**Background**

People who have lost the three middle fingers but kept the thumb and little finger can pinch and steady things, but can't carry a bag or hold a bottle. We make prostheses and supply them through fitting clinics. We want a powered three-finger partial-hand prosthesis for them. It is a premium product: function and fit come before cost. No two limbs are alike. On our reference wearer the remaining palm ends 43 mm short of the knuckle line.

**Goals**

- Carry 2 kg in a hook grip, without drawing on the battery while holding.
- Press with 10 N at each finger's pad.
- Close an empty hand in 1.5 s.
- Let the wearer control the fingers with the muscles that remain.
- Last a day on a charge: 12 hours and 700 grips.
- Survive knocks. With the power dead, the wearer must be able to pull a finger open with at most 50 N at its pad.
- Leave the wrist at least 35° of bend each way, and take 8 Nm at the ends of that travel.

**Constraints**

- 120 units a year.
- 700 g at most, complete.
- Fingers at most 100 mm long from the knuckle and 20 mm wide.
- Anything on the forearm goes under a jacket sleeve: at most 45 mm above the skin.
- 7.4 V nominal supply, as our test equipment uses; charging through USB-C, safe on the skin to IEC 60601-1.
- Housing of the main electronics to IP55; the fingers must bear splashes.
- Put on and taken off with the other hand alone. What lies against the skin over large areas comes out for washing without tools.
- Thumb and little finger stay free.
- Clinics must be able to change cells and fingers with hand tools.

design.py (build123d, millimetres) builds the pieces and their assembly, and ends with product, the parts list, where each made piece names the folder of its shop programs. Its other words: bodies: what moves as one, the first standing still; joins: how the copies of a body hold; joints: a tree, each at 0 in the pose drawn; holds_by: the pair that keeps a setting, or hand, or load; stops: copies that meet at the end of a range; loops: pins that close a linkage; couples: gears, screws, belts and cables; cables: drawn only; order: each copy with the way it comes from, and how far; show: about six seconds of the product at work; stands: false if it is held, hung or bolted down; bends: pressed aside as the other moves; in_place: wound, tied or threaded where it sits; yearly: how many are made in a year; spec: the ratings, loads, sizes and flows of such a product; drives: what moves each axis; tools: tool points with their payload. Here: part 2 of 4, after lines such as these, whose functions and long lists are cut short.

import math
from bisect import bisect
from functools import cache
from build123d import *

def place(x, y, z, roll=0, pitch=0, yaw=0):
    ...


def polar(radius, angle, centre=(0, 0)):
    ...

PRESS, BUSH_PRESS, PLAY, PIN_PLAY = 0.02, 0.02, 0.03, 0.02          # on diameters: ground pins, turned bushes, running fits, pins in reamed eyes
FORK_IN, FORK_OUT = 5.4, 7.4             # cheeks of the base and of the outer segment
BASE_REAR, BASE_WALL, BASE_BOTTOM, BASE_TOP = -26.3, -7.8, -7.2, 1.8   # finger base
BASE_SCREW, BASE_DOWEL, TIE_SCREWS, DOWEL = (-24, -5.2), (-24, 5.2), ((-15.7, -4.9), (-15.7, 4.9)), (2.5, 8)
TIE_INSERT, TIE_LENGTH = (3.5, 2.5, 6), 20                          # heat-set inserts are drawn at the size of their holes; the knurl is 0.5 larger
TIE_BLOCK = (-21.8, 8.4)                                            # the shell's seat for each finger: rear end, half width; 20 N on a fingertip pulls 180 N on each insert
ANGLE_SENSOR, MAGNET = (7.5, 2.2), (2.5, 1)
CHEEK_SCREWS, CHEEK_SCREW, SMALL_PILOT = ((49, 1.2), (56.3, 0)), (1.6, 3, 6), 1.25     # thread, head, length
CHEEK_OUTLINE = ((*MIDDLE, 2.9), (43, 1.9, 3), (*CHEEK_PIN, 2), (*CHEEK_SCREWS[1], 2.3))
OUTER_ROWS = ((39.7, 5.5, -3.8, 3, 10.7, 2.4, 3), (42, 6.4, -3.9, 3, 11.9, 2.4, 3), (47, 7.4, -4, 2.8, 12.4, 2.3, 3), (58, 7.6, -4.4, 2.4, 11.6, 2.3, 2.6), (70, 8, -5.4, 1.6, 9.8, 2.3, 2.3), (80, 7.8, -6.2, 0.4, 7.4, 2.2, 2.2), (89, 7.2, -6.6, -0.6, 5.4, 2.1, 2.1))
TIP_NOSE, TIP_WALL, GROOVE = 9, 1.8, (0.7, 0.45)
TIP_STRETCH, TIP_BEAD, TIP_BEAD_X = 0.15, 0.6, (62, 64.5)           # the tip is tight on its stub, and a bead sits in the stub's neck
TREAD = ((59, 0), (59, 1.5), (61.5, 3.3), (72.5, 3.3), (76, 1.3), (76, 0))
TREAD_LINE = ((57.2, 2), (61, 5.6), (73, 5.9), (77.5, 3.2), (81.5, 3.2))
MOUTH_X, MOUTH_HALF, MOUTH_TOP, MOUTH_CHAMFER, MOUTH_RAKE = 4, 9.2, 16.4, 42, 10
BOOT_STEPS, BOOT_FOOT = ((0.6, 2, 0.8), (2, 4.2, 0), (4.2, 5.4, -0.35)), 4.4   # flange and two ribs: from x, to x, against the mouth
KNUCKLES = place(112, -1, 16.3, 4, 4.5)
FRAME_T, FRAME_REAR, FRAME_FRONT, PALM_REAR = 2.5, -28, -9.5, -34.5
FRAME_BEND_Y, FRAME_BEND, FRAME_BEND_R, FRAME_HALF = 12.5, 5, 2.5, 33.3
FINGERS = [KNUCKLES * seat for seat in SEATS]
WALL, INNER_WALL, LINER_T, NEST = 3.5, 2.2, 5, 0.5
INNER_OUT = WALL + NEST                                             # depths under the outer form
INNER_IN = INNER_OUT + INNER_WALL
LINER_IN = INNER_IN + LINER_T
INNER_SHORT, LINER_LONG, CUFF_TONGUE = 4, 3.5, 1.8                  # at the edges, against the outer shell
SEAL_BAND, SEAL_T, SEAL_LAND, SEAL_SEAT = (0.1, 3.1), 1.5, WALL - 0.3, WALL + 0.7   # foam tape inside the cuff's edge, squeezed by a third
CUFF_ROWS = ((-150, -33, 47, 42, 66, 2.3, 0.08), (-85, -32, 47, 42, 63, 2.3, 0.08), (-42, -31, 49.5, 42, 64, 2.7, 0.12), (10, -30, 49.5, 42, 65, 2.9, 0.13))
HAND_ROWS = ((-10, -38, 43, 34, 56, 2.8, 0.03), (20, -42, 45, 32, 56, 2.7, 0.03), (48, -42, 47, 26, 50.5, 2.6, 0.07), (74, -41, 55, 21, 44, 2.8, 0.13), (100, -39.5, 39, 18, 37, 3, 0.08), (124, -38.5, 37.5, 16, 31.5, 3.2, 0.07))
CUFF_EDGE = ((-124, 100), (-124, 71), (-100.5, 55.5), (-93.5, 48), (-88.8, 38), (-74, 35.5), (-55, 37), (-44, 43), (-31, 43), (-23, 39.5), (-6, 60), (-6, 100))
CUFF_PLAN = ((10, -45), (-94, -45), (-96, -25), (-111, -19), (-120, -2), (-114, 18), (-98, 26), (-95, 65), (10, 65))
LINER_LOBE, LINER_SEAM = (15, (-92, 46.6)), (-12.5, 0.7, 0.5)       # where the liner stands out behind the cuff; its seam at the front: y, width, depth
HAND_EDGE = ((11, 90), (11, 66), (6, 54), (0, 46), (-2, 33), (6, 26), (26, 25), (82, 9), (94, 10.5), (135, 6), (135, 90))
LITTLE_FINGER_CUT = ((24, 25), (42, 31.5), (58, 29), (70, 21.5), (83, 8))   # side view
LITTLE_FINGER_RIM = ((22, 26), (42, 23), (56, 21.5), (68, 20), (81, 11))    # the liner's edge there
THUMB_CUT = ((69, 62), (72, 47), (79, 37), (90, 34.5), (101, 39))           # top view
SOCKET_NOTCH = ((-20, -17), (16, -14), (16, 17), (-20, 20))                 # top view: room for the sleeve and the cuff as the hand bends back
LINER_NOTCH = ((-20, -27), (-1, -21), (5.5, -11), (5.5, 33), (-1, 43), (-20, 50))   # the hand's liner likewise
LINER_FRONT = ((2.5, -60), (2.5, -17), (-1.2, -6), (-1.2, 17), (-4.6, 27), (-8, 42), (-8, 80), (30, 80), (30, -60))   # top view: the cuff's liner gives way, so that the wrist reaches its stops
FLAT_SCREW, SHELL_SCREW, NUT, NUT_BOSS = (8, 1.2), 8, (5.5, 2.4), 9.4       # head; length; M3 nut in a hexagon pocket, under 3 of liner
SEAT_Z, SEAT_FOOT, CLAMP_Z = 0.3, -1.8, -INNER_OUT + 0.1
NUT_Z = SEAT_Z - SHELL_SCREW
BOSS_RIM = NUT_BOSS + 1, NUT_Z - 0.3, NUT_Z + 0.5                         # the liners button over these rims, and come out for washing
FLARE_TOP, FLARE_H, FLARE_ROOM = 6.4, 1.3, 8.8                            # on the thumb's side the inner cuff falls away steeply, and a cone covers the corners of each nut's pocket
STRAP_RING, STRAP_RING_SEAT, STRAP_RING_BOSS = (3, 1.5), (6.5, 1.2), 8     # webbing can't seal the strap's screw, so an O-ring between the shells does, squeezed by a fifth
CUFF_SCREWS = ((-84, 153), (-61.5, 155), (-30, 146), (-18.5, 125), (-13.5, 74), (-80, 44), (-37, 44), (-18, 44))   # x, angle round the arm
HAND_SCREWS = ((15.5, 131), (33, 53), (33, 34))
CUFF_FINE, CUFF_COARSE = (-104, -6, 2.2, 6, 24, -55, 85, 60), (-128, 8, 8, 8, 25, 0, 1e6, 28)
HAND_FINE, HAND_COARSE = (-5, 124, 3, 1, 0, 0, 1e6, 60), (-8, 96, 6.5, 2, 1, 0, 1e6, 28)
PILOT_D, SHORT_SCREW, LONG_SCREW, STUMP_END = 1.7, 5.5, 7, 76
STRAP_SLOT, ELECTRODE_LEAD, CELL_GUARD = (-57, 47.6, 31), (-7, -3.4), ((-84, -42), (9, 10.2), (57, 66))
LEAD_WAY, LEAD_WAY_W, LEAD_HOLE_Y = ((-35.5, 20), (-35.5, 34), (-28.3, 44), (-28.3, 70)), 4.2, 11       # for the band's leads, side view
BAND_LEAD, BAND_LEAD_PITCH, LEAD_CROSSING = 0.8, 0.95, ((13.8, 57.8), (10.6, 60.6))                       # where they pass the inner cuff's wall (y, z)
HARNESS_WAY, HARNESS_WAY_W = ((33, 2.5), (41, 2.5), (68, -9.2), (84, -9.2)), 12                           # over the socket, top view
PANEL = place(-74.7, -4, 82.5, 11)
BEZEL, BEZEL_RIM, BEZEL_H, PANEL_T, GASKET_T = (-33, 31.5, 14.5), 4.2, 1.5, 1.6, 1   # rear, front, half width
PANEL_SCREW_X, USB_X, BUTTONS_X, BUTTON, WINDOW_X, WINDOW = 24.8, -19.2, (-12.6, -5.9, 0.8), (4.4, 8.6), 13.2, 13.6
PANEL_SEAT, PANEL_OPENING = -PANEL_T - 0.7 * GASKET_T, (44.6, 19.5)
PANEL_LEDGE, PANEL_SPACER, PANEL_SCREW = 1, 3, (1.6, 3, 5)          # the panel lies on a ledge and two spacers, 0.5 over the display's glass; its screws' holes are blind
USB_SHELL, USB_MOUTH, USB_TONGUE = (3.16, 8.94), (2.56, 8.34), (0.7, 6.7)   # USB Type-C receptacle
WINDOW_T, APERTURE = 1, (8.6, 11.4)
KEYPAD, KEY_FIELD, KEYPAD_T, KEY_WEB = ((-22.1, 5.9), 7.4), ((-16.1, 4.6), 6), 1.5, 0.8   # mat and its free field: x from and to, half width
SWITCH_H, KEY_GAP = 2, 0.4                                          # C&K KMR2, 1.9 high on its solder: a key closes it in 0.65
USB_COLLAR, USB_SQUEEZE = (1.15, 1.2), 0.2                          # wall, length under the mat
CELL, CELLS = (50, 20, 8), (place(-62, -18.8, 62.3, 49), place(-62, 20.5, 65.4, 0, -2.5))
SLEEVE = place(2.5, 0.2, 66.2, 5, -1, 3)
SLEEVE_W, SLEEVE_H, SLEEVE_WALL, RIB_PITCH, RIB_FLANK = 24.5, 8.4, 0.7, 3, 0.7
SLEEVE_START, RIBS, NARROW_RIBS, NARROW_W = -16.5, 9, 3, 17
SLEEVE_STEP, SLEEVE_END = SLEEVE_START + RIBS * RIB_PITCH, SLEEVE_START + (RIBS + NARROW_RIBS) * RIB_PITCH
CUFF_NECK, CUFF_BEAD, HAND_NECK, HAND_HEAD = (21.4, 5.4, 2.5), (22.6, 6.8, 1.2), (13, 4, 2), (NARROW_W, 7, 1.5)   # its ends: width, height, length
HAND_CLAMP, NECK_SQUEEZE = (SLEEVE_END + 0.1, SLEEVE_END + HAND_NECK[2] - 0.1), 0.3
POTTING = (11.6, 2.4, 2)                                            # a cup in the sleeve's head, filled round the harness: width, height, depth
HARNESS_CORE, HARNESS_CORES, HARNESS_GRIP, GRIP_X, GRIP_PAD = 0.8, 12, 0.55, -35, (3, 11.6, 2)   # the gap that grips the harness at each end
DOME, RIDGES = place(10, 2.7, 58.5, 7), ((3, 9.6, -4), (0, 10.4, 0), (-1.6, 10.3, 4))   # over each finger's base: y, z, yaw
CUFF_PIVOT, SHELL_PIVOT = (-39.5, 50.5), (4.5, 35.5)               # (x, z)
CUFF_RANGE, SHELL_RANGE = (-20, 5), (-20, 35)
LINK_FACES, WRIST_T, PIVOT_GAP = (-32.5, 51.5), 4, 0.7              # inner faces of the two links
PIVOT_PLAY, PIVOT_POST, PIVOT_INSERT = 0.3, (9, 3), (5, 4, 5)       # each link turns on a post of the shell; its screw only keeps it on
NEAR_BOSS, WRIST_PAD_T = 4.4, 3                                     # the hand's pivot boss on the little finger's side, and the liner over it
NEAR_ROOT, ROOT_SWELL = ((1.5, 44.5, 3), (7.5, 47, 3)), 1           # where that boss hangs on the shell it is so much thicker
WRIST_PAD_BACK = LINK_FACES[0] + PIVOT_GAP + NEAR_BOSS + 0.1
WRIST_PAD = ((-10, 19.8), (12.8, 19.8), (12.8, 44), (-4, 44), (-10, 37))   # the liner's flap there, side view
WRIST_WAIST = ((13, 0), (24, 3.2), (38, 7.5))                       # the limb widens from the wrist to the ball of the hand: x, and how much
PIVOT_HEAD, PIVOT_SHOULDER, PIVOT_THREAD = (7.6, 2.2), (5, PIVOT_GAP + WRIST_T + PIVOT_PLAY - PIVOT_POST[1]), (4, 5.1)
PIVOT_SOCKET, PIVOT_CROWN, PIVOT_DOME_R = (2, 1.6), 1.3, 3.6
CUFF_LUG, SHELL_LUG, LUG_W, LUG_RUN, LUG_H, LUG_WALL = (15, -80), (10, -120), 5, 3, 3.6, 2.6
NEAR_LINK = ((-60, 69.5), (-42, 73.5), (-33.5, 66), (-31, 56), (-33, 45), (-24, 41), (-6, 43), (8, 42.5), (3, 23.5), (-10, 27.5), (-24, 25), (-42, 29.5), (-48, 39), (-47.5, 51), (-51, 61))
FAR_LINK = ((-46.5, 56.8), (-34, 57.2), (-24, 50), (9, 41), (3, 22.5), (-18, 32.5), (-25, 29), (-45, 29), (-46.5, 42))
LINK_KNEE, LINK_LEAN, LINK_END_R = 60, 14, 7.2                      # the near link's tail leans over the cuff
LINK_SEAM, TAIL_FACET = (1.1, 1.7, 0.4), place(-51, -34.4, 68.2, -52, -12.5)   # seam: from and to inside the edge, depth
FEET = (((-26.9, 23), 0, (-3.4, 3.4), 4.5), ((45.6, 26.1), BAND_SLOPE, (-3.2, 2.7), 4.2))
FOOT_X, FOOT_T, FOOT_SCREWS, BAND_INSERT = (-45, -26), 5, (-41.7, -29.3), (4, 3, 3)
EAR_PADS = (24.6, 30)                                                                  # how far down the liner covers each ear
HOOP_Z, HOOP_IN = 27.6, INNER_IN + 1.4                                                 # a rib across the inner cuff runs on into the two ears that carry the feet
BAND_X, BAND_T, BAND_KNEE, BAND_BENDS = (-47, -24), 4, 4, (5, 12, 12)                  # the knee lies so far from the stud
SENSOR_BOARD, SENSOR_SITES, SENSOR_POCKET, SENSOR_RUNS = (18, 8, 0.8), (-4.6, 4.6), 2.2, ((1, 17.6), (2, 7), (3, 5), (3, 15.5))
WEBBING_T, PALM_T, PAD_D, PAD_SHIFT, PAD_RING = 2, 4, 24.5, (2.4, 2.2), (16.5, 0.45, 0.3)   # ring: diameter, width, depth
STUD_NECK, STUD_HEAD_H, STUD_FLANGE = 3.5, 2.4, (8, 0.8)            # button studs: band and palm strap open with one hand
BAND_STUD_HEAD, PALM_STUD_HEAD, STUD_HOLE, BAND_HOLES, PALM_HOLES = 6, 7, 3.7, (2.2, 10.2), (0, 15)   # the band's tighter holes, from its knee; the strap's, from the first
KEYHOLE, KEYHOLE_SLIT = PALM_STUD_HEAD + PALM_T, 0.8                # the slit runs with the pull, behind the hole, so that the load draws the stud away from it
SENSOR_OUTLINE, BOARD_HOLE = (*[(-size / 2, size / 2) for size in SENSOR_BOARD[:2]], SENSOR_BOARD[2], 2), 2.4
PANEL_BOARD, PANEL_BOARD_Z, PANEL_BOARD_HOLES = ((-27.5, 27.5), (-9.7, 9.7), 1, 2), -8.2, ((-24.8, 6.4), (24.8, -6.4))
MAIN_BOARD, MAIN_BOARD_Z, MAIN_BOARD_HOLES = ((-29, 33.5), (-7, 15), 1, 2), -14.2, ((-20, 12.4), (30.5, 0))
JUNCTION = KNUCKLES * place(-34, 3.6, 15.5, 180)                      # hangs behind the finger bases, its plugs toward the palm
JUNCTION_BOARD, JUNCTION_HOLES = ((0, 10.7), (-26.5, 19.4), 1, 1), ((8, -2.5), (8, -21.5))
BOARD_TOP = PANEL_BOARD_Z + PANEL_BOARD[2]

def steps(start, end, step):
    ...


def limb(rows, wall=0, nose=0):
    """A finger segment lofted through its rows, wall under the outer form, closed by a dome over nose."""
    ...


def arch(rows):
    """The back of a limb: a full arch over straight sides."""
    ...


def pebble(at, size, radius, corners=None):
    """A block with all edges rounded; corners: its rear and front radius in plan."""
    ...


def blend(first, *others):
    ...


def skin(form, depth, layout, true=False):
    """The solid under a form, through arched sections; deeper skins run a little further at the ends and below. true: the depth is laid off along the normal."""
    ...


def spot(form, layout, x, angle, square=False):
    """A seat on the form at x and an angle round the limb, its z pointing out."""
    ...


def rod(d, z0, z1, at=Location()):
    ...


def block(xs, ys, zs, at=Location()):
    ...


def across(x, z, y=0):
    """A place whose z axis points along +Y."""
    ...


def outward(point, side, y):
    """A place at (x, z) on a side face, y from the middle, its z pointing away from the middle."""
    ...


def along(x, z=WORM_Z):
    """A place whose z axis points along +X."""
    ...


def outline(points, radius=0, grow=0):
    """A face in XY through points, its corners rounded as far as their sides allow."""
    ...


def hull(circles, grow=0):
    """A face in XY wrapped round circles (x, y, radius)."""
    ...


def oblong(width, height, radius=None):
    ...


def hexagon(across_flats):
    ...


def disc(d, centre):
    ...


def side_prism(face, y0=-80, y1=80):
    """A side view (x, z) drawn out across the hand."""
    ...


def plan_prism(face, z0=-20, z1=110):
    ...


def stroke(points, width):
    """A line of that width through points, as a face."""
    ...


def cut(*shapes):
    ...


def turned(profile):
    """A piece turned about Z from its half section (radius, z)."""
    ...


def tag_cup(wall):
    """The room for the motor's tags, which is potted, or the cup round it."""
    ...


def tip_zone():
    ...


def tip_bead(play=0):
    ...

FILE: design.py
def make_outer_core():
    """The outer segment between its cheeks, with the stub that the tip is stretched over."""
    with BuildPart() as part:
        add(limb(OUTER_ROWS, 0, TIP_NOSE))
        cut(tip_zone() - limb(OUTER_ROWS, TIP_WALL, TIP_NOSE), tip_bead(0.1))
        cut(*[block((44.5, 58), (y - GROOVE[0] / 2, y + GROOVE[0] / 2), (7, 16)) - limb(OUTER_ROWS, GROOVE[1], TIP_NOSE) for y in (-3, 3)])
        cut(side_prism(outline(((35, 3.1), (45, 3.1), (46.9, 0), (47.7, -7), (35, -7)), 1)), tag_cup(1.1))
        seat = hull(CHEEK_OUTLINE, 0.2)
        cut(side_prism(seat, FORK_IN, 10), side_prism(seat, -10, -FORK_IN))
        cut(*[rod(SMALL_PILOT, -9, 9, across(*p)) for p in CHEEK_SCREWS])
    return part.part


@cache
def tip_outside():
    """The fingertip as a solid, with its tread."""
    nail = (*TREAD[1:-1], *[(x, -y) for x, y in TREAD[-2:0:-1]])
    lines = [outline(nail, 1, GROOVE[0] / 2) - outline(nail, 0.5, -GROOVE[0] / 2)]
    lines += [stroke([(x, side * y) for x, y in TREAD_LINE], GROOVE[0]) for side in (-1, 1)]
    with BuildPart() as part:
        add(limb(OUTER_ROWS, 0, TIP_NOSE))
        add(tip_zone().moved(Pos(0.15, 0, 0)), mode=Mode.INTERSECT)
        cut(*[plan_prism(line, 3, 16) - limb(OUTER_ROWS, GROOVE[1], TIP_NOSE) for line in lines])
    return part.part


def make_fingertip():
    with BuildPart() as part:
        add(tip_outside())
        cut(limb(OUTER_ROWS, TIP_WALL + TIP_STRETCH, TIP_NOSE) - tip_bead())
    return part.part


def mouth(x, grow, bottom=-30):
    """A finger's opening in the hand shell, at x: an arch that is open toward the palm."""
    r, z = MOUTH_HALF + grow, MOUTH_TOP - MOUTH_HALF
    return Face(Wire([Edge.make_three_point_arc((x, -r, z), (x, 0, z + r), (x, r, z)), *Wire.make_polygon([(x, r, z), (x, r, bottom), (x, -r, bottom), (x, -r, z)], close=False).edges()]))


def mouth_prism(x0, x1, grow, bottom=-30):
    return Solid.extrude(mouth(x0, grow, bottom), (x1 - x0, 0, 0))


def make_knuckle_boot():
    with BuildPart() as part:
        for x0, x1, grow in BOOT_STEPS:
            add(mouth_prism(x0, x1, grow, BOOT_FOOT))
        cut(mouth_prism(-2, 7, -1.25), mouth_prism(-2, BOOT_STEPS[2][0] - 0.6, -0.8))
    return part.part


# ================================================================ sculpted forms
CUFF_ARCH, HAND_ARCH = arch(CUFF_ROWS), arch(HAND_ROWS)


def cuff_form(thinner=0):
    """thinner: how much the wall gives up over the cells and the sleeve."""
    swell = lambda *size: [s + 2 * thinner for s in size]
    return blend(
        CUFF_ARCH,
        *[(pebble(cell, swell(CELL[0] + 8, CELL[1] + 7, CELL[2] + 6.4), 5), 7 + 2 * thinner) for cell in CELLS],
        (pebble(PANEL * Pos(-2.5, 0, -17.3), (79, 42, 34), 9.5, (21, 13)), 7),      # pod under the panel
        (pebble(place(-39, -1, 62, 11), (40, 40, 36), 17), 6),                      # its nose
        (pebble(SLEEVE * Pos(-22, 0, -1.2), swell(44, 31, 17.4), 7.4), 6))          # duct to the sleeve


CUFF_FORM, CUFF_HOLLOW = cuff_form(), cuff_form(1.1)
HAND_FORM = blend(
    HAND_ARCH,
    (pebble(DOME, (52, 36, 30), 13, (13, 17.5)), 15),
    *[(pebble(finger * place(-35, y, z, 0, 4, yaw), (130, 27, 27), 13.4), 5) for finger, (y, z, yaw) in zip(FINGERS, RIDGES)])
CUFF_SEATS = [spot(CUFF_ARCH, CUFF_COARSE, x, angle, k == 1) for k, (x, angle) in enumerate(CUFF_SCREWS)]
FLARED_SEATS = CUFF_SEATS[-3:]
HAND_SEATS = [spot(HAND_ARCH, HAND_COARSE, x, angle, k != 1) for k, (x, angle) in enumerate(HAND_SCREWS)]
ELECTRODE, ELECTRODES = (22, 12, 5), [spot(CUFF_ARCH, CUFF_COARSE, -66, angle) * Pos(0, 0, -INNER_IN - 0.3) for angle in (118, 86)]
GRIP = spot(CUFF_ARCH, CUFF_COARSE, GRIP_X, 103) * Pos(0, 0, HARNESS_GRIP - INNER_OUT)


def shell_seats(seats):
    """For flat screws in an outer shell: bosses inside, pads outside, and what is cut away."""
    head = FLAT_SCREW[0] + 1.2
    return ([rod(8, CLAMP_Z, 12, s) for s in seats], [rod(head - 0.2, SEAT_FOOT, SEAT_Z + 1, s) for s in seats],
            [tool for s in seats for tool in (rod(head, SEAT_Z, 9, s), rod(3.4, -6, 5, s), rod(6.4, -6, CLAMP_Z, s))])


def inner_seats(seats):
    """For the nuts in an inner shell: bosses through the wall, and their holes and pockets."""
    pocket = plan_prism(hexagon(NUT[0] + 0.2), NUT_Z - 2, NUT_Z + NUT[1])
    return ([rod(5.6, NUT_Z, CLAMP_Z + 1, s).fuse(rod(NUT_BOSS, NUT_Z, -INNER_OUT - 1.1, s), rod(*BOSS_RIM, s)) for s in seats],
            [tool for s in seats for tool in (rod(3.4, -10, 0, s), pocket.moved(s), rod(8.6, CLAMP_Z, 0, s))])


def nut_rooms(seats):
    """Shallow recesses with a lip in a liner's back; its face toward the skin stays whole."""
    d, low, high = BOSS_RIM
    return [rod(NUT_BOSS + 0.1, NUT_Z, 0, s).fuse(rod(d + 0.1, low - 0.1, high + 0.05, s)) for s in seats]


def sleeve_prism(width, height, x0, x1, below=0):
    """A flat oval along the sleeve; below: drawn on downward, as a slot."""
    return Solid.extrude((Plane.YZ.offset(x0) * Pos(0, -below / 2) * oblong(width, height + below, height / 2 - 0.1)).faces()[0], (x1 - x0, 0, 0))


def lug_path(pivot, lug, travel=(0, 0)):
    """Ends and middle of the arc that a stop lug sweeps; travel: its turn against the shell."""
    (radius, angle), half = lug, math.degrees(LUG_RUN / 2 / lug[0])
    return [polar(radius, angle + a, pivot) for a in (min(travel) - half, sum(travel) / 2, max(travel) + half)]


def arc_slot(path, width):
    with BuildSketch() as sketch:
        SlotArc(Edge.make_three_point_arc(*path), width)
    return sketch.sketch


def boss_face(pivot, side):
    """The face of a shell that a wrist link lies beside, its z pointing out."""
    return outward(pivot, side, side * LINK_FACES[side > 0] - PIVOT_GAP)


def pivot_boss(pivot, lug, travel, side, depth, *root):
    """A boss under a wrist link, wide enough for the stop groove; root: circles by which it hangs on the shell."""
    face = LINK_FACES[side > 0] - side * PIVOT_GAP
    shape = hull(((*pivot, 6.5), *[(*p, LUG_W / 2 + LUG_WALL) for p in lug_path(pivot, lug, travel)], *root))
    return side_prism(shape, face - side * depth, face)


def pivot_post(pivot, side):
    r, high = PIVOT_POST[0] / 2, PIVOT_POST[1]
    return turned([(0, -1), (r, -1), (r, high - 0.3), (r - 0.3, high), (0, high)]).moved(boss_face(pivot, side))


def pivot_cuts(pivot, lug, travel, side):
    """Insert hole and the arc groove whose ends stop the link."""
    face, play, top = LINK_FACES[side > 0] - side * PIVOT_GAP, 0.25, boss_face(pivot, side) * Pos(0, 0, PIVOT_POST[1])
    short = math.degrees((play - 0.05) / lug[0])
    groove = arc_slot(lug_path(pivot, lug, (min(travel) + short, max(travel) - short)), LUG_W + 2 * play)
    return [side_prism(groove, face - side * (LUG_H - PIVOT_GAP + 0.3), face + side), rod(PIVOT_INSERT[0], -PIVOT_INSERT[2], 1, top), rod(4.2, -PIVOT_THREAD[1] - 0.8, 0, top)]


def foot(side):
    """The underside of a foot of the inner cuff, at its holes: y runs down the slope toward the middle, z is inward."""
    holes, slope, _, _ = FEET[side > 0]
    return Pos(0, *holes) * Rot(side * slope, 0, 0) * Rot(0, 0, 90 + side * 90)


BAND_SCREWS = [foot(1) * Pos(-x, 0) for x in FOOT_SCREWS]
BAND_STUD = foot(-1) * Pos(sum(BAND_X) / 2, 0)


def bezel_outline(grow=0):
    """The panel in plan: round at the rear, a shallow arc at the front."""
    (rear, front, half), corner = BEZEL, 3.2
    r, bow = half + grow, front + grow
    with BuildSketch() as sketch:
        with BuildLine():
            Line((rear + half, r), (bow - corner, r))
            ThreePointArc((bow - corner, r), (bow, 0), (bow - corner, -r))
            Line((bow - corner, -r), (rear + half, -r))
            ThreePointArc((rear + half, -r), (rear - grow, 0), (rear + half, r))
        make_face()
        fillet(sketch.vertices().group_by(Axis.X)[-1], max(5.5 + grow, 1.5))
    return sketch.sketch.faces()[0]


# ================================================================ cuff
def cuff_zone(rear=0, front=0, inset=0, tongue=0):
    """What the cuff's edges leave standing; inner layers end sooner or later at the rear, the front and under the pod, or so far inside all round."""
    edge = [(x + (rear + inset - tongue * (z > 50) if x < -80 else front - inset if x > -28 else 0), z + inset * (z < 50)) for x, z in CUFF_EDGE]
    plan = [(x + (rear if y < -40 else max(rear, 0.6)), y) for x, y in CUFF_PLAN]
    return side_prism(outline(edge, 6)) & plan_prism(outline(plan, 14, -inset))


def cuff_margin(width):
    """All that lies outside a line so far inside the cuff's edge."""
    return block((-130, 5), (-42, 60), (30, 95)) - cuff_zone(inset=width)


def make_cuff_shell():
    """Carries the panel, both boards, the cells and the link pivots."""
    bosses, pads, seat_cuts = shell_seats(CUFF_SEATS)
    bosses += [block((-30, 29.5), (-12.5, 12.5), (PANEL_SEAT - 2, 3), PANEL)]
    bosses += [rod(5.4, PANEL_SEAT - 4.5, 0, PANEL * Pos(side * PANEL_SCREW_X, 0)) for side in (-1, 1)]
    bosses += [rod(4.8, PANEL_BOARD_Z + PANEL_BOARD[2], 3, PANEL * Pos(*p)) for p in PANEL_BOARD_HOLES]
    bosses += [rod(5, MAIN_BOARD_Z + MAIN_BOARD[2], 3, PANEL * Pos(*p)) for p in MAIN_BOARD_HOLES]
    bosses += [block((-20, 20), ys, (CELL[2] / 2, 12), cell) for cell, ys in zip(CELLS, ((-7, 7), (-4, 8)))]
    neck = SLEEVE_START - CUFF_NECK[2]
    bosses += [cuff_margin(SEAL_BAND[1] + 0.1).fuse(block((neck + 0.1, 0), (-16, 16), (-9, 12), SLEEVE)) - skin(CUFF_ARCH, WALL + 0.2, CUFF_COARSE)]   # the rim, the pod's floor and the sleeve's tunnel
    bosses += [rod(FLAT_SCREW[0] + 3.4, SEAT_FOOT, 12, CUFF_SEATS[3])]   # walls the screw's recess off from the duct
    bosses += [block(*[(-size / 2, size / 2) for size in GRIP_PAD[:2]], (GRIP_PAD[2], 24), GRIP)]
    (x, y, z), travel = STRAP_SLOT, [-a for a in CUFF_RANGE]
    with BuildPart() as part:
        add(skin(CUFF_FORM, 0, CUFF_FINE))
        cut(skin(CUFF_HOLLOW, WALL, CUFF_FINE).cut(*bosses))
        add(cuff_zone(), mode=Mode.INTERSECT)
        add([*pads, *[pivot_boss(CUFF_PIVOT, CUFF_LUG, travel, side, 6.5).cut(skin(CUFF_ARCH, WALL - 0.2, CUFF_COARSE), block((-26, 26), (-10.4, 10.4), (-9, 4.3), CELLS[0])) for side in (-1, 1)]])
        add([pivot_post(CUFF_PIVOT, side) for side in (-1, 1)])
        cut(cuff_margin(SEAL_BAND[1] + 0.3) & skin(CUFF_ARCH, SEAL_LAND, CUFF_COARSE))
        add(side_prism(outline(((x - 9.5, z + 13), (x + 9.5, z + 13), (x + 9.5, z - 5), (x - 9.5, z - 5)), 3) - Pos(x, z) * oblong(14.6, 3), y - 0.4, y + 2.8))
        cut(*seat_cuts, *[tool for side in (-1, 1) for tool in pivot_cuts(CUFF_PIVOT, CUFF_LUG, travel, side)])
        cut(*[room.moved(SLEEVE) for room in (sleeve_prism(SLEEVE_W + 0.5, SLEEVE_H + 0.5, SLEEVE_START - 0.1, 0), sleeve_prism(CUFF_NECK[0] - NECK_SQUEEZE, CUFF_NECK[1] - NECK_SQUEEZE, neck - 1, 0),
                                              sleeve_prism(CUFF_BEAD[0] + 0.4, CUFF_BEAD[1] + 0.4, neck - CUFF_BEAD[2] - 0.3, neck + 0.1))])
        gasket_room = plan_prism(bezel_outline(-PANEL_LEDGE), PANEL_SEAT, 0).cut(*[rod(PANEL_SPACER, -3, 1, Pos(side * PANEL_SCREW_X, 0)) for side in (-1, 1)])
        cut(plan_prism(bezel_outline(0.25), -PANEL_T, 6).fuse(gasket_room, plan_prism(oblong(*PANEL_OPENING, 3), PANEL_SEAT - 4.6, 0)).moved(PANEL))
        cut(rod(STRAP_RING_SEAT[0], -5, CLAMP_Z + STRAP_RING_SEAT[1], CUFF_SEATS[1]), rod(STRAP_RING_BOSS + 0.5, -6, CLAMP_Z, CUFF_SEATS[1]))
        cut(*[rod(FLARE_ROOM, -6, CLAMP_Z, s) for s in FLARED_SEATS])
        cut(*[rod(SMALL_PILOT, -PANEL_SCREW[2] - 0.7, 0, PANEL * Pos(side * PANEL_SCREW_X, 0)) for side in (-1, 1)],
            *[rod(PILOT_D, -1, 5.2, PANEL * Pos(*p, PANEL_BOARD_Z + PANEL_BOARD[2])) for p in PANEL_BOARD_HOLES],
            *[rod(PILOT_D, -1, 6.5, PANEL * Pos(*p, MAIN_BOARD_Z + MAIN_BOARD[2])) for p in MAIN_BOARD_HOLES])
    return part.part


def electrode_room(at, z0, z1, grow):
    return plan_prism(oblong(ELECTRODE[0] + 2 * grow, ELECTRODE[1] + 2 * grow, 3 + grow), z0, z1).moved(at)


def hoop(grow=0, bottom=HOOP_Z):
    return block((FOOT_X[0] + 0.3 - grow, FOOT_X[1] - 0.3 + grow), (-40, 60), (bottom, 70))


def lead_hole():
    return plan_prism(Pos(LEAD_WAY[-1][0], LEAD_HOLE_Y) * oblong(LEAD_WAY_W + 0.4, 6, 1))


def make_inner_cuff():
    """The lid of the electronics' room: it carries the electrodes, a guard between cell and plugs, and on two ears the sensor band"""
    bosses, holes = inner_seats(CUFF_SEATS)
    bosses[1] += rod(STRAP_RING_BOSS, NUT_Z + 1, CLAMP_Z + 1, CUFF_SEATS[1])
    flare = turned([(0, CLAMP_Z - FLARE_H), (FLARE_TOP / 2 + FLARE_H, CLAMP_Z - FLARE_H), (FLARE_TOP / 2, CLAMP_Z), (0, CLAMP_Z)])
    bosses += [flare.moved(s) for s in FLARED_SEATS]
    treads = [Plane.YZ * Pos(sum(run) / 2, FOOT_T / 2) * oblong(run[1] - run[0], FOOT_T, 1) for _, _, run, _ in FEET]
    feet = [Solid.extrude(tread.faces()[0], (FOOT_X[1] - FOOT_X[0], 0, 0)).moved(foot(side) * Pos(min(-side * x for x in FOOT_X), 0)) for side, tread in zip((-1, 1), treads)]
    with BuildPart() as part:
        add(skin(CUFF_ARCH, INNER_OUT, CUFF_COARSE))
        cut(skin(CUFF_ARCH, INNER_IN, CUFF_COARSE) - (hoop(0.1) - skin(CUFF_ARCH, HOOP_IN, CUFF_COARSE)))
        add(cuff_zone(tongue=CUFF_TONGUE).fuse(hoop()), mode=Mode.INTERSECT)
        add([*bosses, *feet, block(*CELL_GUARD) - skin(CUFF_ARCH, INNER_OUT + 1, CUFF_COARSE), *[electrode_room(at, 0, 1.2, -1) for at in ELECTRODES]])
        cut(cuff_margin(SEAL_BAND[1] + 0.15) - skin(CUFF_ARCH, SEAL_SEAT, CUFF_COARSE))
        cut(*holes, *[electrode_room(at, -3, 0, 0.3) for at in ELECTRODES], *[rod(2.4, -1, 6, at * Pos(*ELECTRODE_LEAD)) for at in ELECTRODES])
        cut(side_prism(stroke(LEAD_WAY, LEAD_WAY_W), LEAD_HOLE_Y, 50) & skin(CUFF_ARCH, INNER_IN + 0.2, CUFF_COARSE).fuse(block(FOOT_X, (30, 42.9), (15, 26))), lead_hole())
        cut(*[rod(PILOT_D, -1, FOOT_T - 0.3, at) for at in BAND_SCREWS], rod(BAND_INSERT[0], -1, BAND_INSERT[2], BAND_STUD), rod(3.2, 0, FOOT_T - 1.1, BAND_STUD))
    return part.part


def lead_potting():
    """Polyurethane that is poured round the band's four leads, and fills their hole in the inner cuff"""
    below, above = [Vector(LEAD_WAY[-1][0], *p) for p in LEAD_CROSSING]
    leads = [rod(BAND_LEAD + 0.01, -3, 7, Pos((k - 1.5) * BAND_LEAD_PITCH, 0) * Plane(below, z_dir=above - below).location) for k in range(4)]
    return (lead_hole() & skin(CUFF_ARCH, INNER_OUT, CUFF_COARSE)).cut(skin(CUFF_ARCH, INNER_IN, CUFF_COARSE), *leads)


def cuff_seal():
    """Foam tape, stuck round the inner cuff's edge"""
    return (skin(CUFF_ARCH, SEAL_SEAT - SEAL_T, CUFF_COARSE) - skin(CUFF_ARCH, SEAL_SEAT - 0.02, CUFF_COARSE)) & (cuff_zone(inset=SEAL_BAND[0]) - cuff_zone(inset=SEAL_BAND[1]))


def cuff_liner_zone(short=0):
    d, centre = LINER_LOBE
    ears = [side_prism(Pos(sum(FOOT_X) / 2, low - 0.4 + 15) * oblong(FOOT_X[1] - FOOT_X[0] - 0.3 - 2 * short, 30, 3), *ys) for low, ys in zip(EAR_PADS, ((-44, 0), (20, 58)))]
    return (cuff_zone(short - LINER_LONG, 2 * LINER_LONG - short, tongue=CUFF_TONGUE).fuse(side_prism(disc(d - 2 * short, centre), -44, -15), *ears) - plan_prism(outline(LINER_FRONT, 8, short))).moved(Pos(0, 0, 0.4 + short))


def make_cuff_liner():
    """Its rim rolls out round the inner cuff's front and rear edges, and two lobes pad its ears."""
    with BuildPart() as part:
        add(skin(CUFF_ARCH, WALL + 0.2, CUFF_COARSE))
        add(cuff_liner_zone(), mode=Mode.INTERSECT)
        cut(cuff_zone(inset=-0.3, tongue=CUFF_TONGUE) - skin(CUFF_ARCH, INNER_IN + 0.05, CUFF_COARSE))
        cut(skin(CUFF_ARCH, LINER_IN, CUFF_COARSE, True))
        cut(*nut_rooms(CUFF_SEATS), *[electrode_room(at, -10, 3, 0.2) for at in ELECTRODES])
        cut(hoop(0.3, 20) - skin(CUFF_ARCH, HOOP_IN + 0.05, CUFF_COARSE))
        y, width, depth = LINER_SEAM
        cut(block((-7, 3), (y - width / 2, y + width / 2), (50, 70)) - skin(CUFF_ARCH, WALL + 0.2 + depth, CUFF_COARSE))
    return part.part


# ================================================================ hand
def opening(points, grow, closing):
    """A smooth cut-out through points, moved into the shell by grow."""
    line = Edge.make_spline([Vector(*p) for p in points])
    moved = [line.position_at(t) + line.tangent_at(t).cross(Vector(0, 0, math.copysign(1, closing[0][1] - points[2][1]))) * grow for t in steps(0, 1, 0.125)]
    return Face(Wire([Edge.make_spline(moved), *Wire.make_polygon([moved[-1], *closing, moved[0]], close=False).edges()]))


def thumb_room(grow=0):
    return plan_prism(opening(THUMB_CUT, grow, ((112, 75), (60, 75))))

def hand_side(grow=0, lift=0):
    """What the hand's edges leave standing in side view; a layer may run further at the wrist, and end higher up."""
    return side_prism(outline([(x - grow * (x < 12), z + lift) for x, z in HAND_EDGE], 2.5))


def little_finger_room(points, grow=0):
    return side_prism(opening(points, grow, ((86, -5), (20, -5))), -70, -12)


def hand_zone(short=0):
    """The same with both cut-outs, for a layer that ends so much sooner than the outer shell."""
    return hand_side(-short, 0.7 * short).cut(little_finger_room(LITTLE_FINGER_CUT, short / 2), thumb_room(short))


def link_room(side):
    """The recess in the hand shell's side that a wrist link swings in."""
    face = LINK_FACES[side > 0] - side * PIVOT_GAP
    arm = [(*polar(16, a, SHELL_PIVOT), 6.5) for a in (235, 150)]
    lug = [(*p, LUG_W / 2 + LUG_WALL + 0.2) for p in lug_path(SHELL_PIVOT, SHELL_LUG, SHELL_RANGE)]
    return side_prism(hull((*arm, (*SHELL_PIVOT, LINK_END_R + 0.4), *lug)), face, face + side * 20)


def make_hand_shell():
    """The back of the hand with its dome, and a chamfered collar round each finger."""
    bosses, pads, seat_cuts = shell_seats(HAND_SEATS)
    top = BASE_TOP + FRAME_T
    bosses += [block(HAND_CLAMP, (-22, 22), (-HAND_NECK[1] / 2, 12), SLEEVE), *[rod(5, -9, 0, JUNCTION * Pos(*p)) for p in JUNCTION_HOLES], block((-12, 30), (-60, 60), (-30, 40), KNUCKLES), thumb_room(2.2) & block((91, 130), (0, 80), (-10, 60))]
    rear, half = TIE_BLOCK   # the frame lies flat on all three seats, and the outer ones run into the side walls
    seats = [block((rear, 0), ys, (top, 30), f) for f, ys in zip(FINGERS, ((-2 * half, half), (-half, half), (-half, 2 * half)))]
    bosses += [*seats, *[block((-6, 12), (-12, 12), (-30, 30), f) for f in FINGERS]]
    spread, rake = 24 * math.tan(math.radians(MOUTH_CHAMFER)), place(MOUTH_X, 0, MOUTH_TOP, pitch=-MOUTH_RAKE) * Pos(0, 0, -MOUTH_TOP)
    collars = [Solid.make_loft([mouth(-24, 1.3 + spread).outer_wire(), mouth(0, 1.3).outer_wire()], ruled=True).moved(f * rake) for f in FINGERS]
    with BuildPart() as part:
        add(skin(HAND_FORM, 0, HAND_FINE))
        cut(block((-12.5, 30), (-60, 60), (-28, 40), KNUCKLES).cut(*collars))
        cut(skin(HAND_FORM, WALL, HAND_FINE).cut(*bosses))
        add(hand_zone(), mode=Mode.INTERSECT)
        add([*pads, pivot_boss(SHELL_PIVOT, SHELL_LUG, SHELL_RANGE, -1, NEAR_BOSS, *NEAR_ROOT), pivot_boss(SHELL_PIVOT, SHELL_LUG, SHELL_RANGE, 1, 8.5)])
        add(side_prism(hull(NEAR_ROOT, -0.1), WRIST_PAD_BACK - 1, WRIST_PAD_BACK - 0.1 + ROOT_SWELL))
        cut(*[tool.moved(f) for f in FINGERS for tool in (mouth_prism(FRAME_FRONT, 20, 0), block((FRAME_REAR, -8), (-9.2, 9.2), (-30, top)), rod(5.4, 0, top + 1.7, Pos(*BASE_SCREW)))])
        cut(*[rod(d, top - 1, top + TIE_INSERT[2] + deeper, f * Pos(*p)) for f in FINGERS for p in TIE_SCREWS for d, deeper in ((TIE_INSERT[0], 0), (2.7, 1.5))])
        cut(*[mouth_prism(*BOOT_STEPS[0], -30).moved(f) for f in FINGERS], *[block((-8, 4.2), (0, FORK_OUT + ANGLE_SENSOR[1] + 0.5), (-30, 4.2), f) for f in FINGERS])
        cut(*[tool.moved(f * place(0, 0, top, side * FRAME_BEND)) for side, f in ((-1, FINGERS[0]), (1, FINGERS[2])) for tool in (block((FRAME_REAR - 0.2, 14), (-9.1, 9.1), (-30, -1)), block((-5, 4.4), (0, 10), (-30, -1.5)))])
        cut(block((-30, FRAME_FRONT + 0.6), (-20, 20), (-30, top + 0.3), KNUCKLES).cut(*seats))
        cut(*[room.moved(SLEEVE) for room in (sleeve_prism(SLEEVE_W + 0.5, SLEEVE_H + 0.5, 0, SLEEVE_STEP + 0.6, 5), sleeve_prism(NARROW_W + 0.6, SLEEVE_H + 0.6, 0, HAND_CLAMP[0], 5),
                                              sleeve_prism(HAND_NECK[0] + 0.2, HAND_NECK[1] + 0.2, 0, HAND_CLAMP[1] + 1, 5), sleeve_prism(HAND_HEAD[0] + 0.4, HAND_HEAD[1] + 0.4, HAND_CLAMP[1], HAND_CLAMP[1] + HAND_HEAD[2] + 0.4, 5))])
        cut(rod(BOSS_RIM[0] + 0.6, -24, -INNER_OUT - 0.8, HAND_SEATS[0]), *[rod(PILOT_D, 0.9 - SHORT_SCREW, 1, JUNCTION * Pos(*p)) for p in JUNCTION_HOLES])
        cut(*seat_cuts, *[link_room(side) for side in (-1, 1)])
        add([pivot_post(SHELL_PIVOT, side) for side in (-1, 1)])
        cut(*[tool for side in (-1, 1) for tool in pivot_cuts(SHELL_PIVOT, SHELL_LUG, SHELL_RANGE, side)])
    return part.part


def stump_room(end):
    """The socket's hollow in side view, rounded at its front."""
    return side_prism(outline(((-30, -10), (end, -10), (end, 43), (end - 40, 70), (-30, 70)), 12))


def pivot_clearance(top, play=0):
    """Keeps socket and liner off the near pivot boss."""
    return block((-20, SHELL_PIVOT[0] + 7.6), (-60, WRIST_PAD_BACK + play), (0, top))


def wrist_waist():
    """What lies outside the limb's flank on the little finger's side."""
    y = WRIST_PAD_BACK + WRIST_PAD_T
    flank = [Vector(x, y - wider) for x, wider in WRIST_WAIST]
    return plan_prism(Face(Wire([Edge.make_spline(flank, tangents=((1, 0), (1, -0.2))), *Wire.make_polygon([flank[-1], (flank[-1].X, -60), (-30, -60), (-30, y), flank[0]], close=False).edges()])))


def make_inner_socket():
    """The cup for the stump; a groove along its back takes the harness, and a rib locks the sleeve's neck in the dome"""
    bosses, holes = inner_seats(HAND_SEATS)
    with BuildPart() as part:
        add(skin(HAND_ARCH, INNER_OUT, HAND_COARSE))
        add(hand_zone(INNER_SHORT) & block((-20, STUMP_END), (-70, 70), (0, 80)), mode=Mode.INTERSECT)
        cut(skin(HAND_ARCH, INNER_IN, HAND_COARSE) & stump_room(STUMP_END - INNER_WALL))
        add([*bosses, block(HAND_CLAMP, (-HAND_NECK[0] / 2, HAND_NECK[0] / 2), (-18, -HAND_NECK[1] / 2 - 0.1), SLEEVE) - skin(HAND_ARCH, INNER_OUT + 0.5, HAND_COARSE)])
        cut(*holes, pivot_clearance(70, ROOT_SWELL + 0.5), plan_prism(outline(SOCKET_NOTCH, 4), 40, 70))
        cut(plan_prism(stroke(HARNESS_WAY, HARNESS_WAY_W), 29, 70) - (skin(HAND_ARCH, INNER_OUT + 1, HAND_COARSE) & block((0, STUMP_END - 5), (-40, 40), (20, 70))))
    return part.part


def make_hand_liner():
    """Its rim rolls out at the wrist and round the thumb and the little finger, and a flap pads the near pivot boss."""
    end, edges = STUMP_END - INNER_WALL - 0.1, hand_side(LINER_LONG, 0.4).cut(little_finger_room(LITTLE_FINGER_RIM), thumb_room(-LINER_LONG))
    with BuildPart() as part:
        add(skin(HAND_ARCH, WALL + 0.2, HAND_COARSE))
        add(edges, mode=Mode.INTERSECT)
        add(stump_room(end).fuse(thumb_room(INNER_SHORT - 0.4) & block((60, 88.6), (0, 80), (32, 60))), mode=Mode.INTERSECT)
        cut(hand_zone(INNER_SHORT - 0.4).fuse(block((INNER_SHORT - 0.8, 20), (-60, 60), (44, 70))) - skin(HAND_ARCH, INNER_IN + 0.05, HAND_COARSE))
        cut(skin(HAND_ARCH, LINER_IN, HAND_COARSE, True) & stump_room(end - LINER_T).fuse(thumb_room(INNER_SHORT + 3)))
        add((wrist_waist() & edges & skin(HAND_ARCH, INNER_IN + 1, HAND_COARSE)).fuse(side_prism(outline(WRIST_PAD, 3), WRIST_PAD_BACK, WRIST_PAD_BACK + WRIST_PAD_T)))
        cut(*nut_rooms(HAND_SEATS), plan_prism(outline(LINER_NOTCH, 6), 39, 70), pivot_clearance(50.4) - block((-20, -2.2), (-60, 0), (44.5, 70)), link_room(-1))
        cut(block((-6, -2), (-6, -2), (NUT_Z, 0), HAND_SEATS[0]), block((-2, 11), (-40, WRIST_PAD_BACK + ROOT_SWELL), (41.4, 60)))
    return part.part


# ================================================================ control panel
def key_outline(grow=0):
    with BuildSketch() as sketch:
        Ellipse(BUTTON[0] / 2 + grow, BUTTON[1] / 2 + grow)
    return sketch.sketch.faces()[0]


def make_panel():
    """Bezel and face in one."""
    thread, head, _ = PANEL_SCREW
    with BuildPart() as part:
        add(plan_prism(bezel_outline(), -PANEL_T, BEZEL_H))
        cut(plan_prism(bezel_outline(-BEZEL_RIM), 0, 3))
        fillet(part.edges().group_by(Axis.Z)[-1], 0.9)
        cut(plan_prism(bezel_outline(-1.5) - bezel_outline(-2.2), BEZEL_H - 0.5, 3))
        cut(*[plan_prism(Pos(x, 0) * key_outline(0.25), -3, 1) for x in BUTTONS_X], plan_prism(Pos(USB_X, 0) * oblong(USB_SHELL[0] + 0.5, USB_SHELL[1] + 0.5), -3, 1))
        cut(plan_prism(Pos(WINDOW_X, 0) * oblong(WINDOW + 0.3, WINDOW + 0.3, 0.6), 0.2 - WINDOW_T, 1), plan_prism(Pos(WINDOW_X, 0) * oblong(*APERTURE, 0.5), -3, 1))
        with Locations((-PANEL_SCREW_X, 0), (PANEL_SCREW_X, 0)):
            CounterSinkHole(thread / 2 + 0.15, head / 2 + 0.15, counter_sink_angle=90)
    return part.part


def make_window():
    with BuildPart() as part:
        extrude(oblong(WINDOW, WINDOW, 0.6), WINDOW_T)
    return part.part


def make_panel_gasket():
    with BuildPart() as part:
        with BuildSketch():
            add(bezel_outline(-PANEL_LEDGE - 0.2))
            add(oblong(*PANEL_OPENING, 3), mode=Mode.SUBTRACT)
            with Locations((-PANEL_SCREW_X, 0), (PANEL_SCREW_X, 0)):
                Circle(PANEL_SPACER / 2 + 0.05, mode=Mode.SUBTRACT)
        extrude(amount=GASKET_T)
    return part.part


def make_keypad():
    """A mat bonded under the panel by its rim: three keys on a free web, a plunger over each switch, and a collar that seals on the USB socket."""
    field = lambda xs, half: Pos(sum(xs) / 2, 0) * oblong(xs[1] - xs[0], 2 * half, 2.5)
    collar = lambda grow: Pos(USB_X, 0) * oblong(*[size + 2 * grow for size in USB_SHELL])
    under = -PANEL_T - KEYPAD_T
    with BuildPart() as part:
        add([plan_prism(Pos(x, 0) * key_outline(), under, 0.7) for x in BUTTONS_X])
        fillet(part.edges().group_by(Axis.Z)[-1], 0.8)
        add(plan_prism(field(*KEYPAD), under, -PANEL_T) - plan_prism(field(*KEY_FIELD), under + KEY_WEB, 0))
        add([plan_prism(collar(USB_COLLAR[0] - USB_SQUEEZE), under - USB_COLLAR[1], under), *[rod(2.4, BOARD_TOP + SWITCH_H + KEY_GAP, under, Pos(x, 0)) for x in BUTTONS_X]])
        cut(plan_prism(collar(-USB_SQUEEZE), -9, 0))
    return part.part


def board(xs, ys, thickness, corner, holes=()):
    with BuildPart() as part:
        with BuildSketch():
            with Locations((sum(xs) / 2, sum(ys) / 2)):
                RectangleRounded(xs[1] - xs[0], ys[1] - ys[0], corner)
            for at in holes:
                with Locations(at):
                    Circle(BOARD_HOLE / 2, mode=Mode.SUBTRACT)
        extrude(amount=thickness)
    return part.part


def make_main_board():
    return board(*MAIN_BOARD, MAIN_BOARD_HOLES)


def make_panel_board():
    return board(*PANEL_BOARD, PANEL_BOARD_HOLES)


def make_junction_board():
    return board(*JUNCTION_BOARD, JUNCTION_HOLES)


def make_sensor_board():
    return board(*SENSOR_OUTLINE)


def make_sensor_window():
    """Two round windows that pass infrared, with a wall between the sites."""
    length, width, t = SENSOR_BOARD
    with BuildPart() as part:
        extrude(oblong(length, width, 2), SENSOR_POCKET - t + 0.6)
        with Locations(*[(x, 0, 0) for x in SENSOR_SITES]):
            Cylinder(3.6, 3, align=(Align.CENTER, Align.CENTER, Align.MIN))
        fillet(part.edges().group_by(Axis.Z)[-1], 0.6)
        cut(*[plan_prism(Pos(x * 0.95, 0) * oblong(7.7, width - 1.4, 1.4), -1, 1.3) for x in SENSOR_SITES], *[rod(4.4, 1, 2.2, Pos(x, 0)) for x in SENSOR_SITES])
    return part.part


# ================================================================ wrist
def sleeve_section(offset, start, ribs):
    """One face of the sleeve's wall along its length, (x, height over the middle): half circles, joined by straight flanks."""
    r, high = RIB_PITCH / 4, SLEEVE_H / 2 - RIB_PITCH / 4 - SLEEVE_WALL / 2
    crest, root, low, end = r + offset, r - offset, high - RIB_FLANK, start + ribs * RIB_PITCH
    with BuildSketch() as sketch:
        with BuildLine():
            for k in range(ribs):
                x = start + (k + 0.5) * RIB_PITCH
                CenterArc((x - 2 * r, low), root, -90, 90)
                CenterArc((x, high), crest, 0, 180)
                CenterArc((x + 2 * r, low), root, 180, 90)
                for side in (-1, 1):
                    Line((x + side * crest, low), (x + side * crest, high))
            Polyline((start, low - root), (start, 0), (end, 0), (end, low - root))
        make_face()
    return sketch.sketch.faces()[0]


def bellows(offset, width, start, ribs):
    straight, section = (width - SLEEVE_H) / 2, sleeve_section(offset, start, ribs)
    with BuildPart() as part:
        add(side_prism(section, -straight, straight))
        mirror(about=Plane.XY)
        add([Solid.revolve((Plane.XZ.offset(-side * straight) * section).faces()[0], 180, Axis((0, side * straight, 0), (-side, 0, 0))) for side in (-1, 1)])
    return part.part


@cache
def sleeve_solid(offset):
    """The wide ribs that show, and the narrow ones inside the dome."""
    wide = bellows(offset, SLEEVE_W, SLEEVE_START, RIBS)
    if offset <= 0:
        wide -= block((SLEEVE_STEP + offset - SLEEVE_WALL / 2, SLEEVE_END), (-20, 20), (-9, 9))
    return wide.fuse(bellows(offset, NARROW_W, SLEEVE_STEP - RIB_PITCH, NARROW_RIBS + 1))


def harness_slit(x0, x1):
    return Solid.extrude((Plane.YZ.offset(x0) * oblong(HARNESS_CORES * HARNESS_CORE + HARNESS_GRIP, HARNESS_GRIP)).faces()[0], (x1 - x0, 0, 0))


def sleeve_throat(x0, grow=0):
    """The way into the sleeve at the cuff's end, as wide as its ribs' roots inside."""
    less = RIB_PITCH + 2 * RIB_FLANK + 2 * SLEEVE_WALL - grow
    return sleeve_prism(SLEEVE_W - less, SLEEVE_H - less, x0, SLEEVE_START + RIB_PITCH / 2)


def potting_cup(beyond=0):
    end = SLEEVE_END + HAND_NECK[2] + HAND_HEAD[2]
    return sleeve_prism(*POTTING[:2], end - POTTING[2], end + beyond)


def make_ribbed_sleeve():
    """Flat bellows that takes the harness over the wrist, and grips it in a slit at the hand's end, where it is potted. It snaps into the cuff like a grommet, and its head is locked in the dome."""
    neck, head = SLEEVE_START - CUFF_NECK[2], SLEEVE_END + HAND_NECK[2]
    with BuildPart() as part:
        add(sleeve_solid(SLEEVE_WALL / 2))
        add([sleeve_prism(*CUFF_NECK[:2], neck, SLEEVE_START), sleeve_prism(*CUFF_BEAD[:2], neck - CUFF_BEAD[2], neck)])
        add([sleeve_prism(*HAND_NECK[:2], SLEEVE_END, head), sleeve_prism(*HAND_HEAD[:2], head, head + HAND_HEAD[2])])
        cut(sleeve_solid(-SLEEVE_WALL / 2), sleeve_throat(-30, 0.1), harness_slit(0, 30), potting_cup(1))
    return part.part


def harness_potting():
    """Silicone that is poured into the sleeve's head, and fills the cusps between the cores"""
    return potting_cup().cut(*[rod(HARNESS_CORE + 0.01, 0, 30, Pos(0, (k - (HARNESS_CORES - 1) / 2) * HARNESS_CORE) * along(0, 0)) for k in range(HARNESS_CORES)])


def make_harness_pad():
    """Presses the harness on the inner cuff, so that no pull reaches its plug"""
    with BuildPart() as part:
        extrude(oblong(*GRIP_PAD[:2], 0.5), GRIP_PAD[2])
    return part.part


def wrist_link(points, side):
    inner = LINK_FACES[side > 0]
    outer, lean = inner + side * WRIST_T, -side * 30 * math.tan(math.radians(LINK_LEAN)) * (side < 0)
    lugs, (near, far, deep) = [lug_path(CUFF_PIVOT, CUFF_LUG), lug_path(SHELL_PIVOT, SHELL_LUG)], LINK_SEAM
    with BuildSketch() as shape:
        add(outline(points, 9 if side < 0 else 6))
        add(hull(((*SHELL_PIVOT, LINK_END_R), *[(*p, LUG_W / 2 + 0.3) for p in lugs[1][::2]], (SHELL_PIVOT[0] - 6, SHELL_PIVOT[1], 5))))
    edge = shape.sketch.faces()[0].outer_wire()
    front = outline(((inner, 10), (outer, 10), (outer, LINK_KNEE), (outer + lean, LINK_KNEE + 30), (inner + lean, LINK_KNEE + 30), (inner, LINK_KNEE)) if lean else ((inner, 10), (outer, 10), (outer, 90), (inner, 90)))
    plate = Solid.extrude((Plane.YZ.offset(-80) * front).faces()[0], (100, 0, 0))
    with BuildPart() as part:
        add(side_prism(shape.sketch) & plate)
        cut(side_prism(Face(edge.offset_2d(-near)) - Face(edge.offset_2d(-far))) & plate.moved(Pos(0, side * (WRIST_T - deep), 0)))
        if lean:
            cut(block((-15, 15), (-6, 0), (-3, 9), TAIL_FACET))
        add([side_prism(arc_slot(path, LUG_W), inner + side, inner - side * LUG_H) for path in lugs])
        for pivot in (CUFF_PIVOT, SHELL_PIVOT):
            at = boss_face(pivot, side)
            cut(rod(PIVOT_SHOULDER[0] + 2 * PIVOT_PLAY, 0, 6, at), rod(PIVOT_POST[0] + PIVOT_PLAY, 0, PIVOT_POST[1] + PIVOT_PLAY, at))
    return part.part


def make_near_link():
    return wrist_link(NEAR_LINK, -1)


def make_far_link():
    return wrist_link(FAR_LINK, 1)


def pivot_screw_profile():
    (head, high), (shoulder, grip), (thread, length) = PIVOT_HEAD, PIVOT_SHOULDER, PIVOT_THREAD
    s, t, neck = (shoulder - PLAY) / 2, thread / 2, thread / 2 - 0.5
    return [(head / 2, 0.4), (head / 2, 0), (s, 0), (s, -grip), (neck, -grip), (neck, -grip - 1.1), (t, -grip - 1.1), (t, -grip - length + 0.5), (t - 0.5, -grip - length), (0, -grip - length)]


def make_pivot_screw():
    """A domed shoulder screw: it tightens on its insert and leaves the link free."""
    profile, high = pivot_screw_profile(), PIVOT_HEAD[1]
    with BuildPart() as part:
        with BuildSketch(Plane.XZ):
            with BuildLine():
                Polyline(*profile, (0, high), (PIVOT_CROWN, high))
                RadiusArc((PIVOT_CROWN, high), profile[0], PIVOT_DOME_R)
            make_face()
        revolve(axis=Axis.Z)
        with BuildSketch(Plane.XY.offset(high)):
            RegularPolygon(PIVOT_SOCKET[0] / 2, 6, major_radius=False)
        extrude(amount=-PIVOT_SOCKET[1], mode=Mode.SUBTRACT)
        cut(turned([(0, 0), (PIVOT_SOCKET[0] / 2, 0), (0, -0.3 * PIVOT_SOCKET[0])]).moved(Pos(0, 0, high - PIVOT_SOCKET[1])))
    return part.part


# ================================================================ straps
def runs(path, radius):
    """A strap's straight runs along corners (y, z): each one's place (y along it, z inward), its length and the bend after it."""
    headings = [math.degrees(math.atan2(b[1] - a[1], b[0] - a[0])) for a, b in zip(path, path[1:])]
    turns = [(b - a + 180) % 360 - 180 for a, b in zip(headings, headings[1:])]
    backs = [0, *[r * math.tan(math.radians(abs(t)) / 2) for r, t in zip(radius, turns)], 0]
    return [(Pos(0, *polar(backs[k], h, path[k])) * Rot(h, 0, 0), math.dist(path[k], path[k + 1]) - backs[k] - backs[k + 1], (*turns, 0)[k], (*radius, 0)[k]) for k, h in enumerate(headings)]


def strap(path, radius, edges, t, first=None, last=None):
    """edges: the strap's x from and to at each corner; first, last: outlines for the end runs."""
    pieces, parts = runs(path, radius), []
    for k, (at, length, turn, r) in enumerate(pieces):
        (a0, a1), (b0, b1) = edges[k:k + 2]
        face = (k == 0 and first) or (k == len(pieces) - 1 and last) or outline(((a0, 0), (a1, 0), (b1, length), (b0, length)))
        parts.append(plan_prism(face, -t / 2, t / 2).moved(at))
        if turn:
            section = Face(Wire.make_polygon([(b0, length, -t / 2), (b1, length, -t / 2), (b1, length, t / 2), (b0, length, t / 2)]))
            parts.append(Solid.revolve(section, abs(turn), Axis((0, length, math.copysign(r, turn)), (math.copysign(1, turn), 0, 0))).moved(at))
    return parts


def on_seat(seat, lift, down):
    """A point (y, z) over a screw's seat, so far down the slope."""
    plane = Plane(seat)
    p = plane.origin + plane.z_dir * (SEAT_Z + lift) + plane.y_dir * math.copysign(1, -plane.y_dir.Z) * down
    return p.Y, p.Z


TAB_X, TAB, SLOT_X = CUFF_SCREWS[1][0], 7.5, STRAP_SLOT[0]
FOREARM_PATH = (on_seat(CUFF_SEATS[1], WEBBING_T / 2, -TAB), on_seat(CUFF_SEATS[1], WEBBING_T / 2, 7.5), (-1, 3), (22, 3), (43, 21), (43, STRAP_SLOT[2]), (54, STRAP_SLOT[2]), (56, 17), (75, 19), (75, 58))
FOREARM_RADII = (4, 12, 12, 8, 3, 3, 7, 9)
FOREARM_EDGES = [(x - 6, x + 6) for x in (TAB_X, TAB_X, SLOT_X, SLOT_X, SLOT_X, SLOT_X, SLOT_X, SLOT_X, SLOT_X, SLOT_X)]


def forearm_ends():
    """The screwed tab, and the tail that is cut to a point."""
    first, last = runs(FOREARM_PATH, FOREARM_RADII)[0][1], runs(FOREARM_PATH, FOREARM_RADII)[-1][1]
    tab = outline(((TAB_X - 6, first), (TAB_X - 6, 1), (TAB_X - 5, 0), (TAB_X + 3.5, 0), (TAB_X + 6, 2.5), (TAB_X + 6, first))) - disc(3.4, (TAB_X, TAB))
    tail = outline(((SLOT_X - 6, 0), (SLOT_X + 6, 0), (SLOT_X + 15, 12), (SLOT_X + 15, last - 6), (SLOT_X + 13, last), (SLOT_X + 8.5, last - 9), (SLOT_X + 7.5, 14)))
    return tab, tail


def make_forearm_strap():
    """Hook-and-loop webbing: screwed on one side, pulled through the cuff's slot on the other."""
    with BuildPart() as part:
        add(strap(FOREARM_PATH, FOREARM_RADII, FOREARM_EDGES, WEBBING_T, *forearm_ends()))
    return part.part


PAD_TOP, END_TOP = PAD_D / 2 - PAD_SHIFT[1], 8
PALM_LIFT = STUD_FLANGE[1] + PALM_T / 2
PALM_PATH = (on_seat(HAND_SEATS[0], PALM_T / 2, -PAD_TOP), on_seat(HAND_SEATS[0], PALM_T / 2, 20.8), (-22, 3), (36, 3), on_seat(HAND_SEATS[2], PALM_LIFT, 22), on_seat(HAND_SEATS[2], PALM_LIFT, -END_TOP))
PALM_RADII = (6.2, 14, 12, 7)
PAD_X, END_X = HAND_SCREWS[0][0], HAND_SCREWS[2][0]
RING_CENTRE = PAD_X + PAD_SHIFT[0] / 2, PAD_TOP + PAD_SHIFT[1] / 2
PALM_EDGES = [(x - half, x + half) for x, half in ((PAD_X + 8, 7), (PAD_X + 8, 7), (PAD_X + 23, 10), (END_X, 10), (END_X, END_TOP), (END_X, END_TOP))]


def buttonholes():
    """Keyholes in the plane of the palm strap's last run; the second one's slit runs on into the bend."""
    top = runs(PALM_PATH, PALM_RADII)[-1][1] - END_TOP
    return [(disc(STUD_HOLE, (END_X, top - back)) + Pos(END_X, top - back - (KEYHOLE - STUD_HOLE / 2) / 2) * oblong(KEYHOLE_SLIT, KEYHOLE - STUD_HOLE / 2)).faces()[0] for back in PALM_HOLES]


def palm_ends():
    """The round pad on the little finger's side, and the end with the buttonholes on the thumb's."""
    first, last = runs(PALM_PATH, PALM_RADII)[0][1], runs(PALM_PATH, PALM_RADII)[-1][1]
    (x0, x1), centre = PALM_EDGES[1], (PAD_X + PAD_SHIFT[0], PAD_D / 2)
    with BuildSketch() as pad:
        with Locations(centre):
            Circle(PAD_D / 2)
        Polygon(polar(PAD_D / 2 - 0.02, 155, centre), polar(PAD_D / 2 - 0.02, 35, centre), (x1, first), (x0, first), align=None)
        with Locations((PAD_X, PAD_TOP)):
            Circle(1.7, mode=Mode.SUBTRACT)
    with BuildSketch() as end:
        with Locations((END_X, 0)):
            Rectangle(2 * END_TOP, last - END_TOP, align=(Align.CENTER, Align.MIN))
        with Locations((END_X, last - END_TOP)):
            Circle(END_TOP)
        add(buttonholes(), mode=Mode.SUBTRACT)
    return pad.sketch.faces()[0], end.sketch.faces()[0]


def make_palm_strap():
    """Coated polyester webbing, which doesn't stretch: it holds the shell on the stump against the grip, with 190 N at most."""
    (d, width, depth), pad = PAD_RING, runs(PALM_PATH, PALM_RADII)[0][0] * Pos(*RING_CENTRE, -PALM_T / 2)
    end, r, in_bend = runs(PALM_PATH, PALM_RADII)[-1][0], PALM_RADII[-1], -buttonholes()[-1].bounding_box().min.Y
    slit = (Plane.XZ * Pos(END_X, 0) * oblong(KEYHOLE_SLIT, PALM_T + 2)).faces()[0]
    with BuildPart() as part:
        add(strap(PALM_PATH, PALM_RADII, PALM_EDGES, PALM_T, *palm_ends()))
        cut(Solid.revolve(slit, math.degrees(in_bend / r), Axis((0, 0, r), (-1, 0, 0))).moved(end))
        cut(rod(d + width, -1, depth, pad) - rod(d - width, -2, 1, pad))
    return part.part
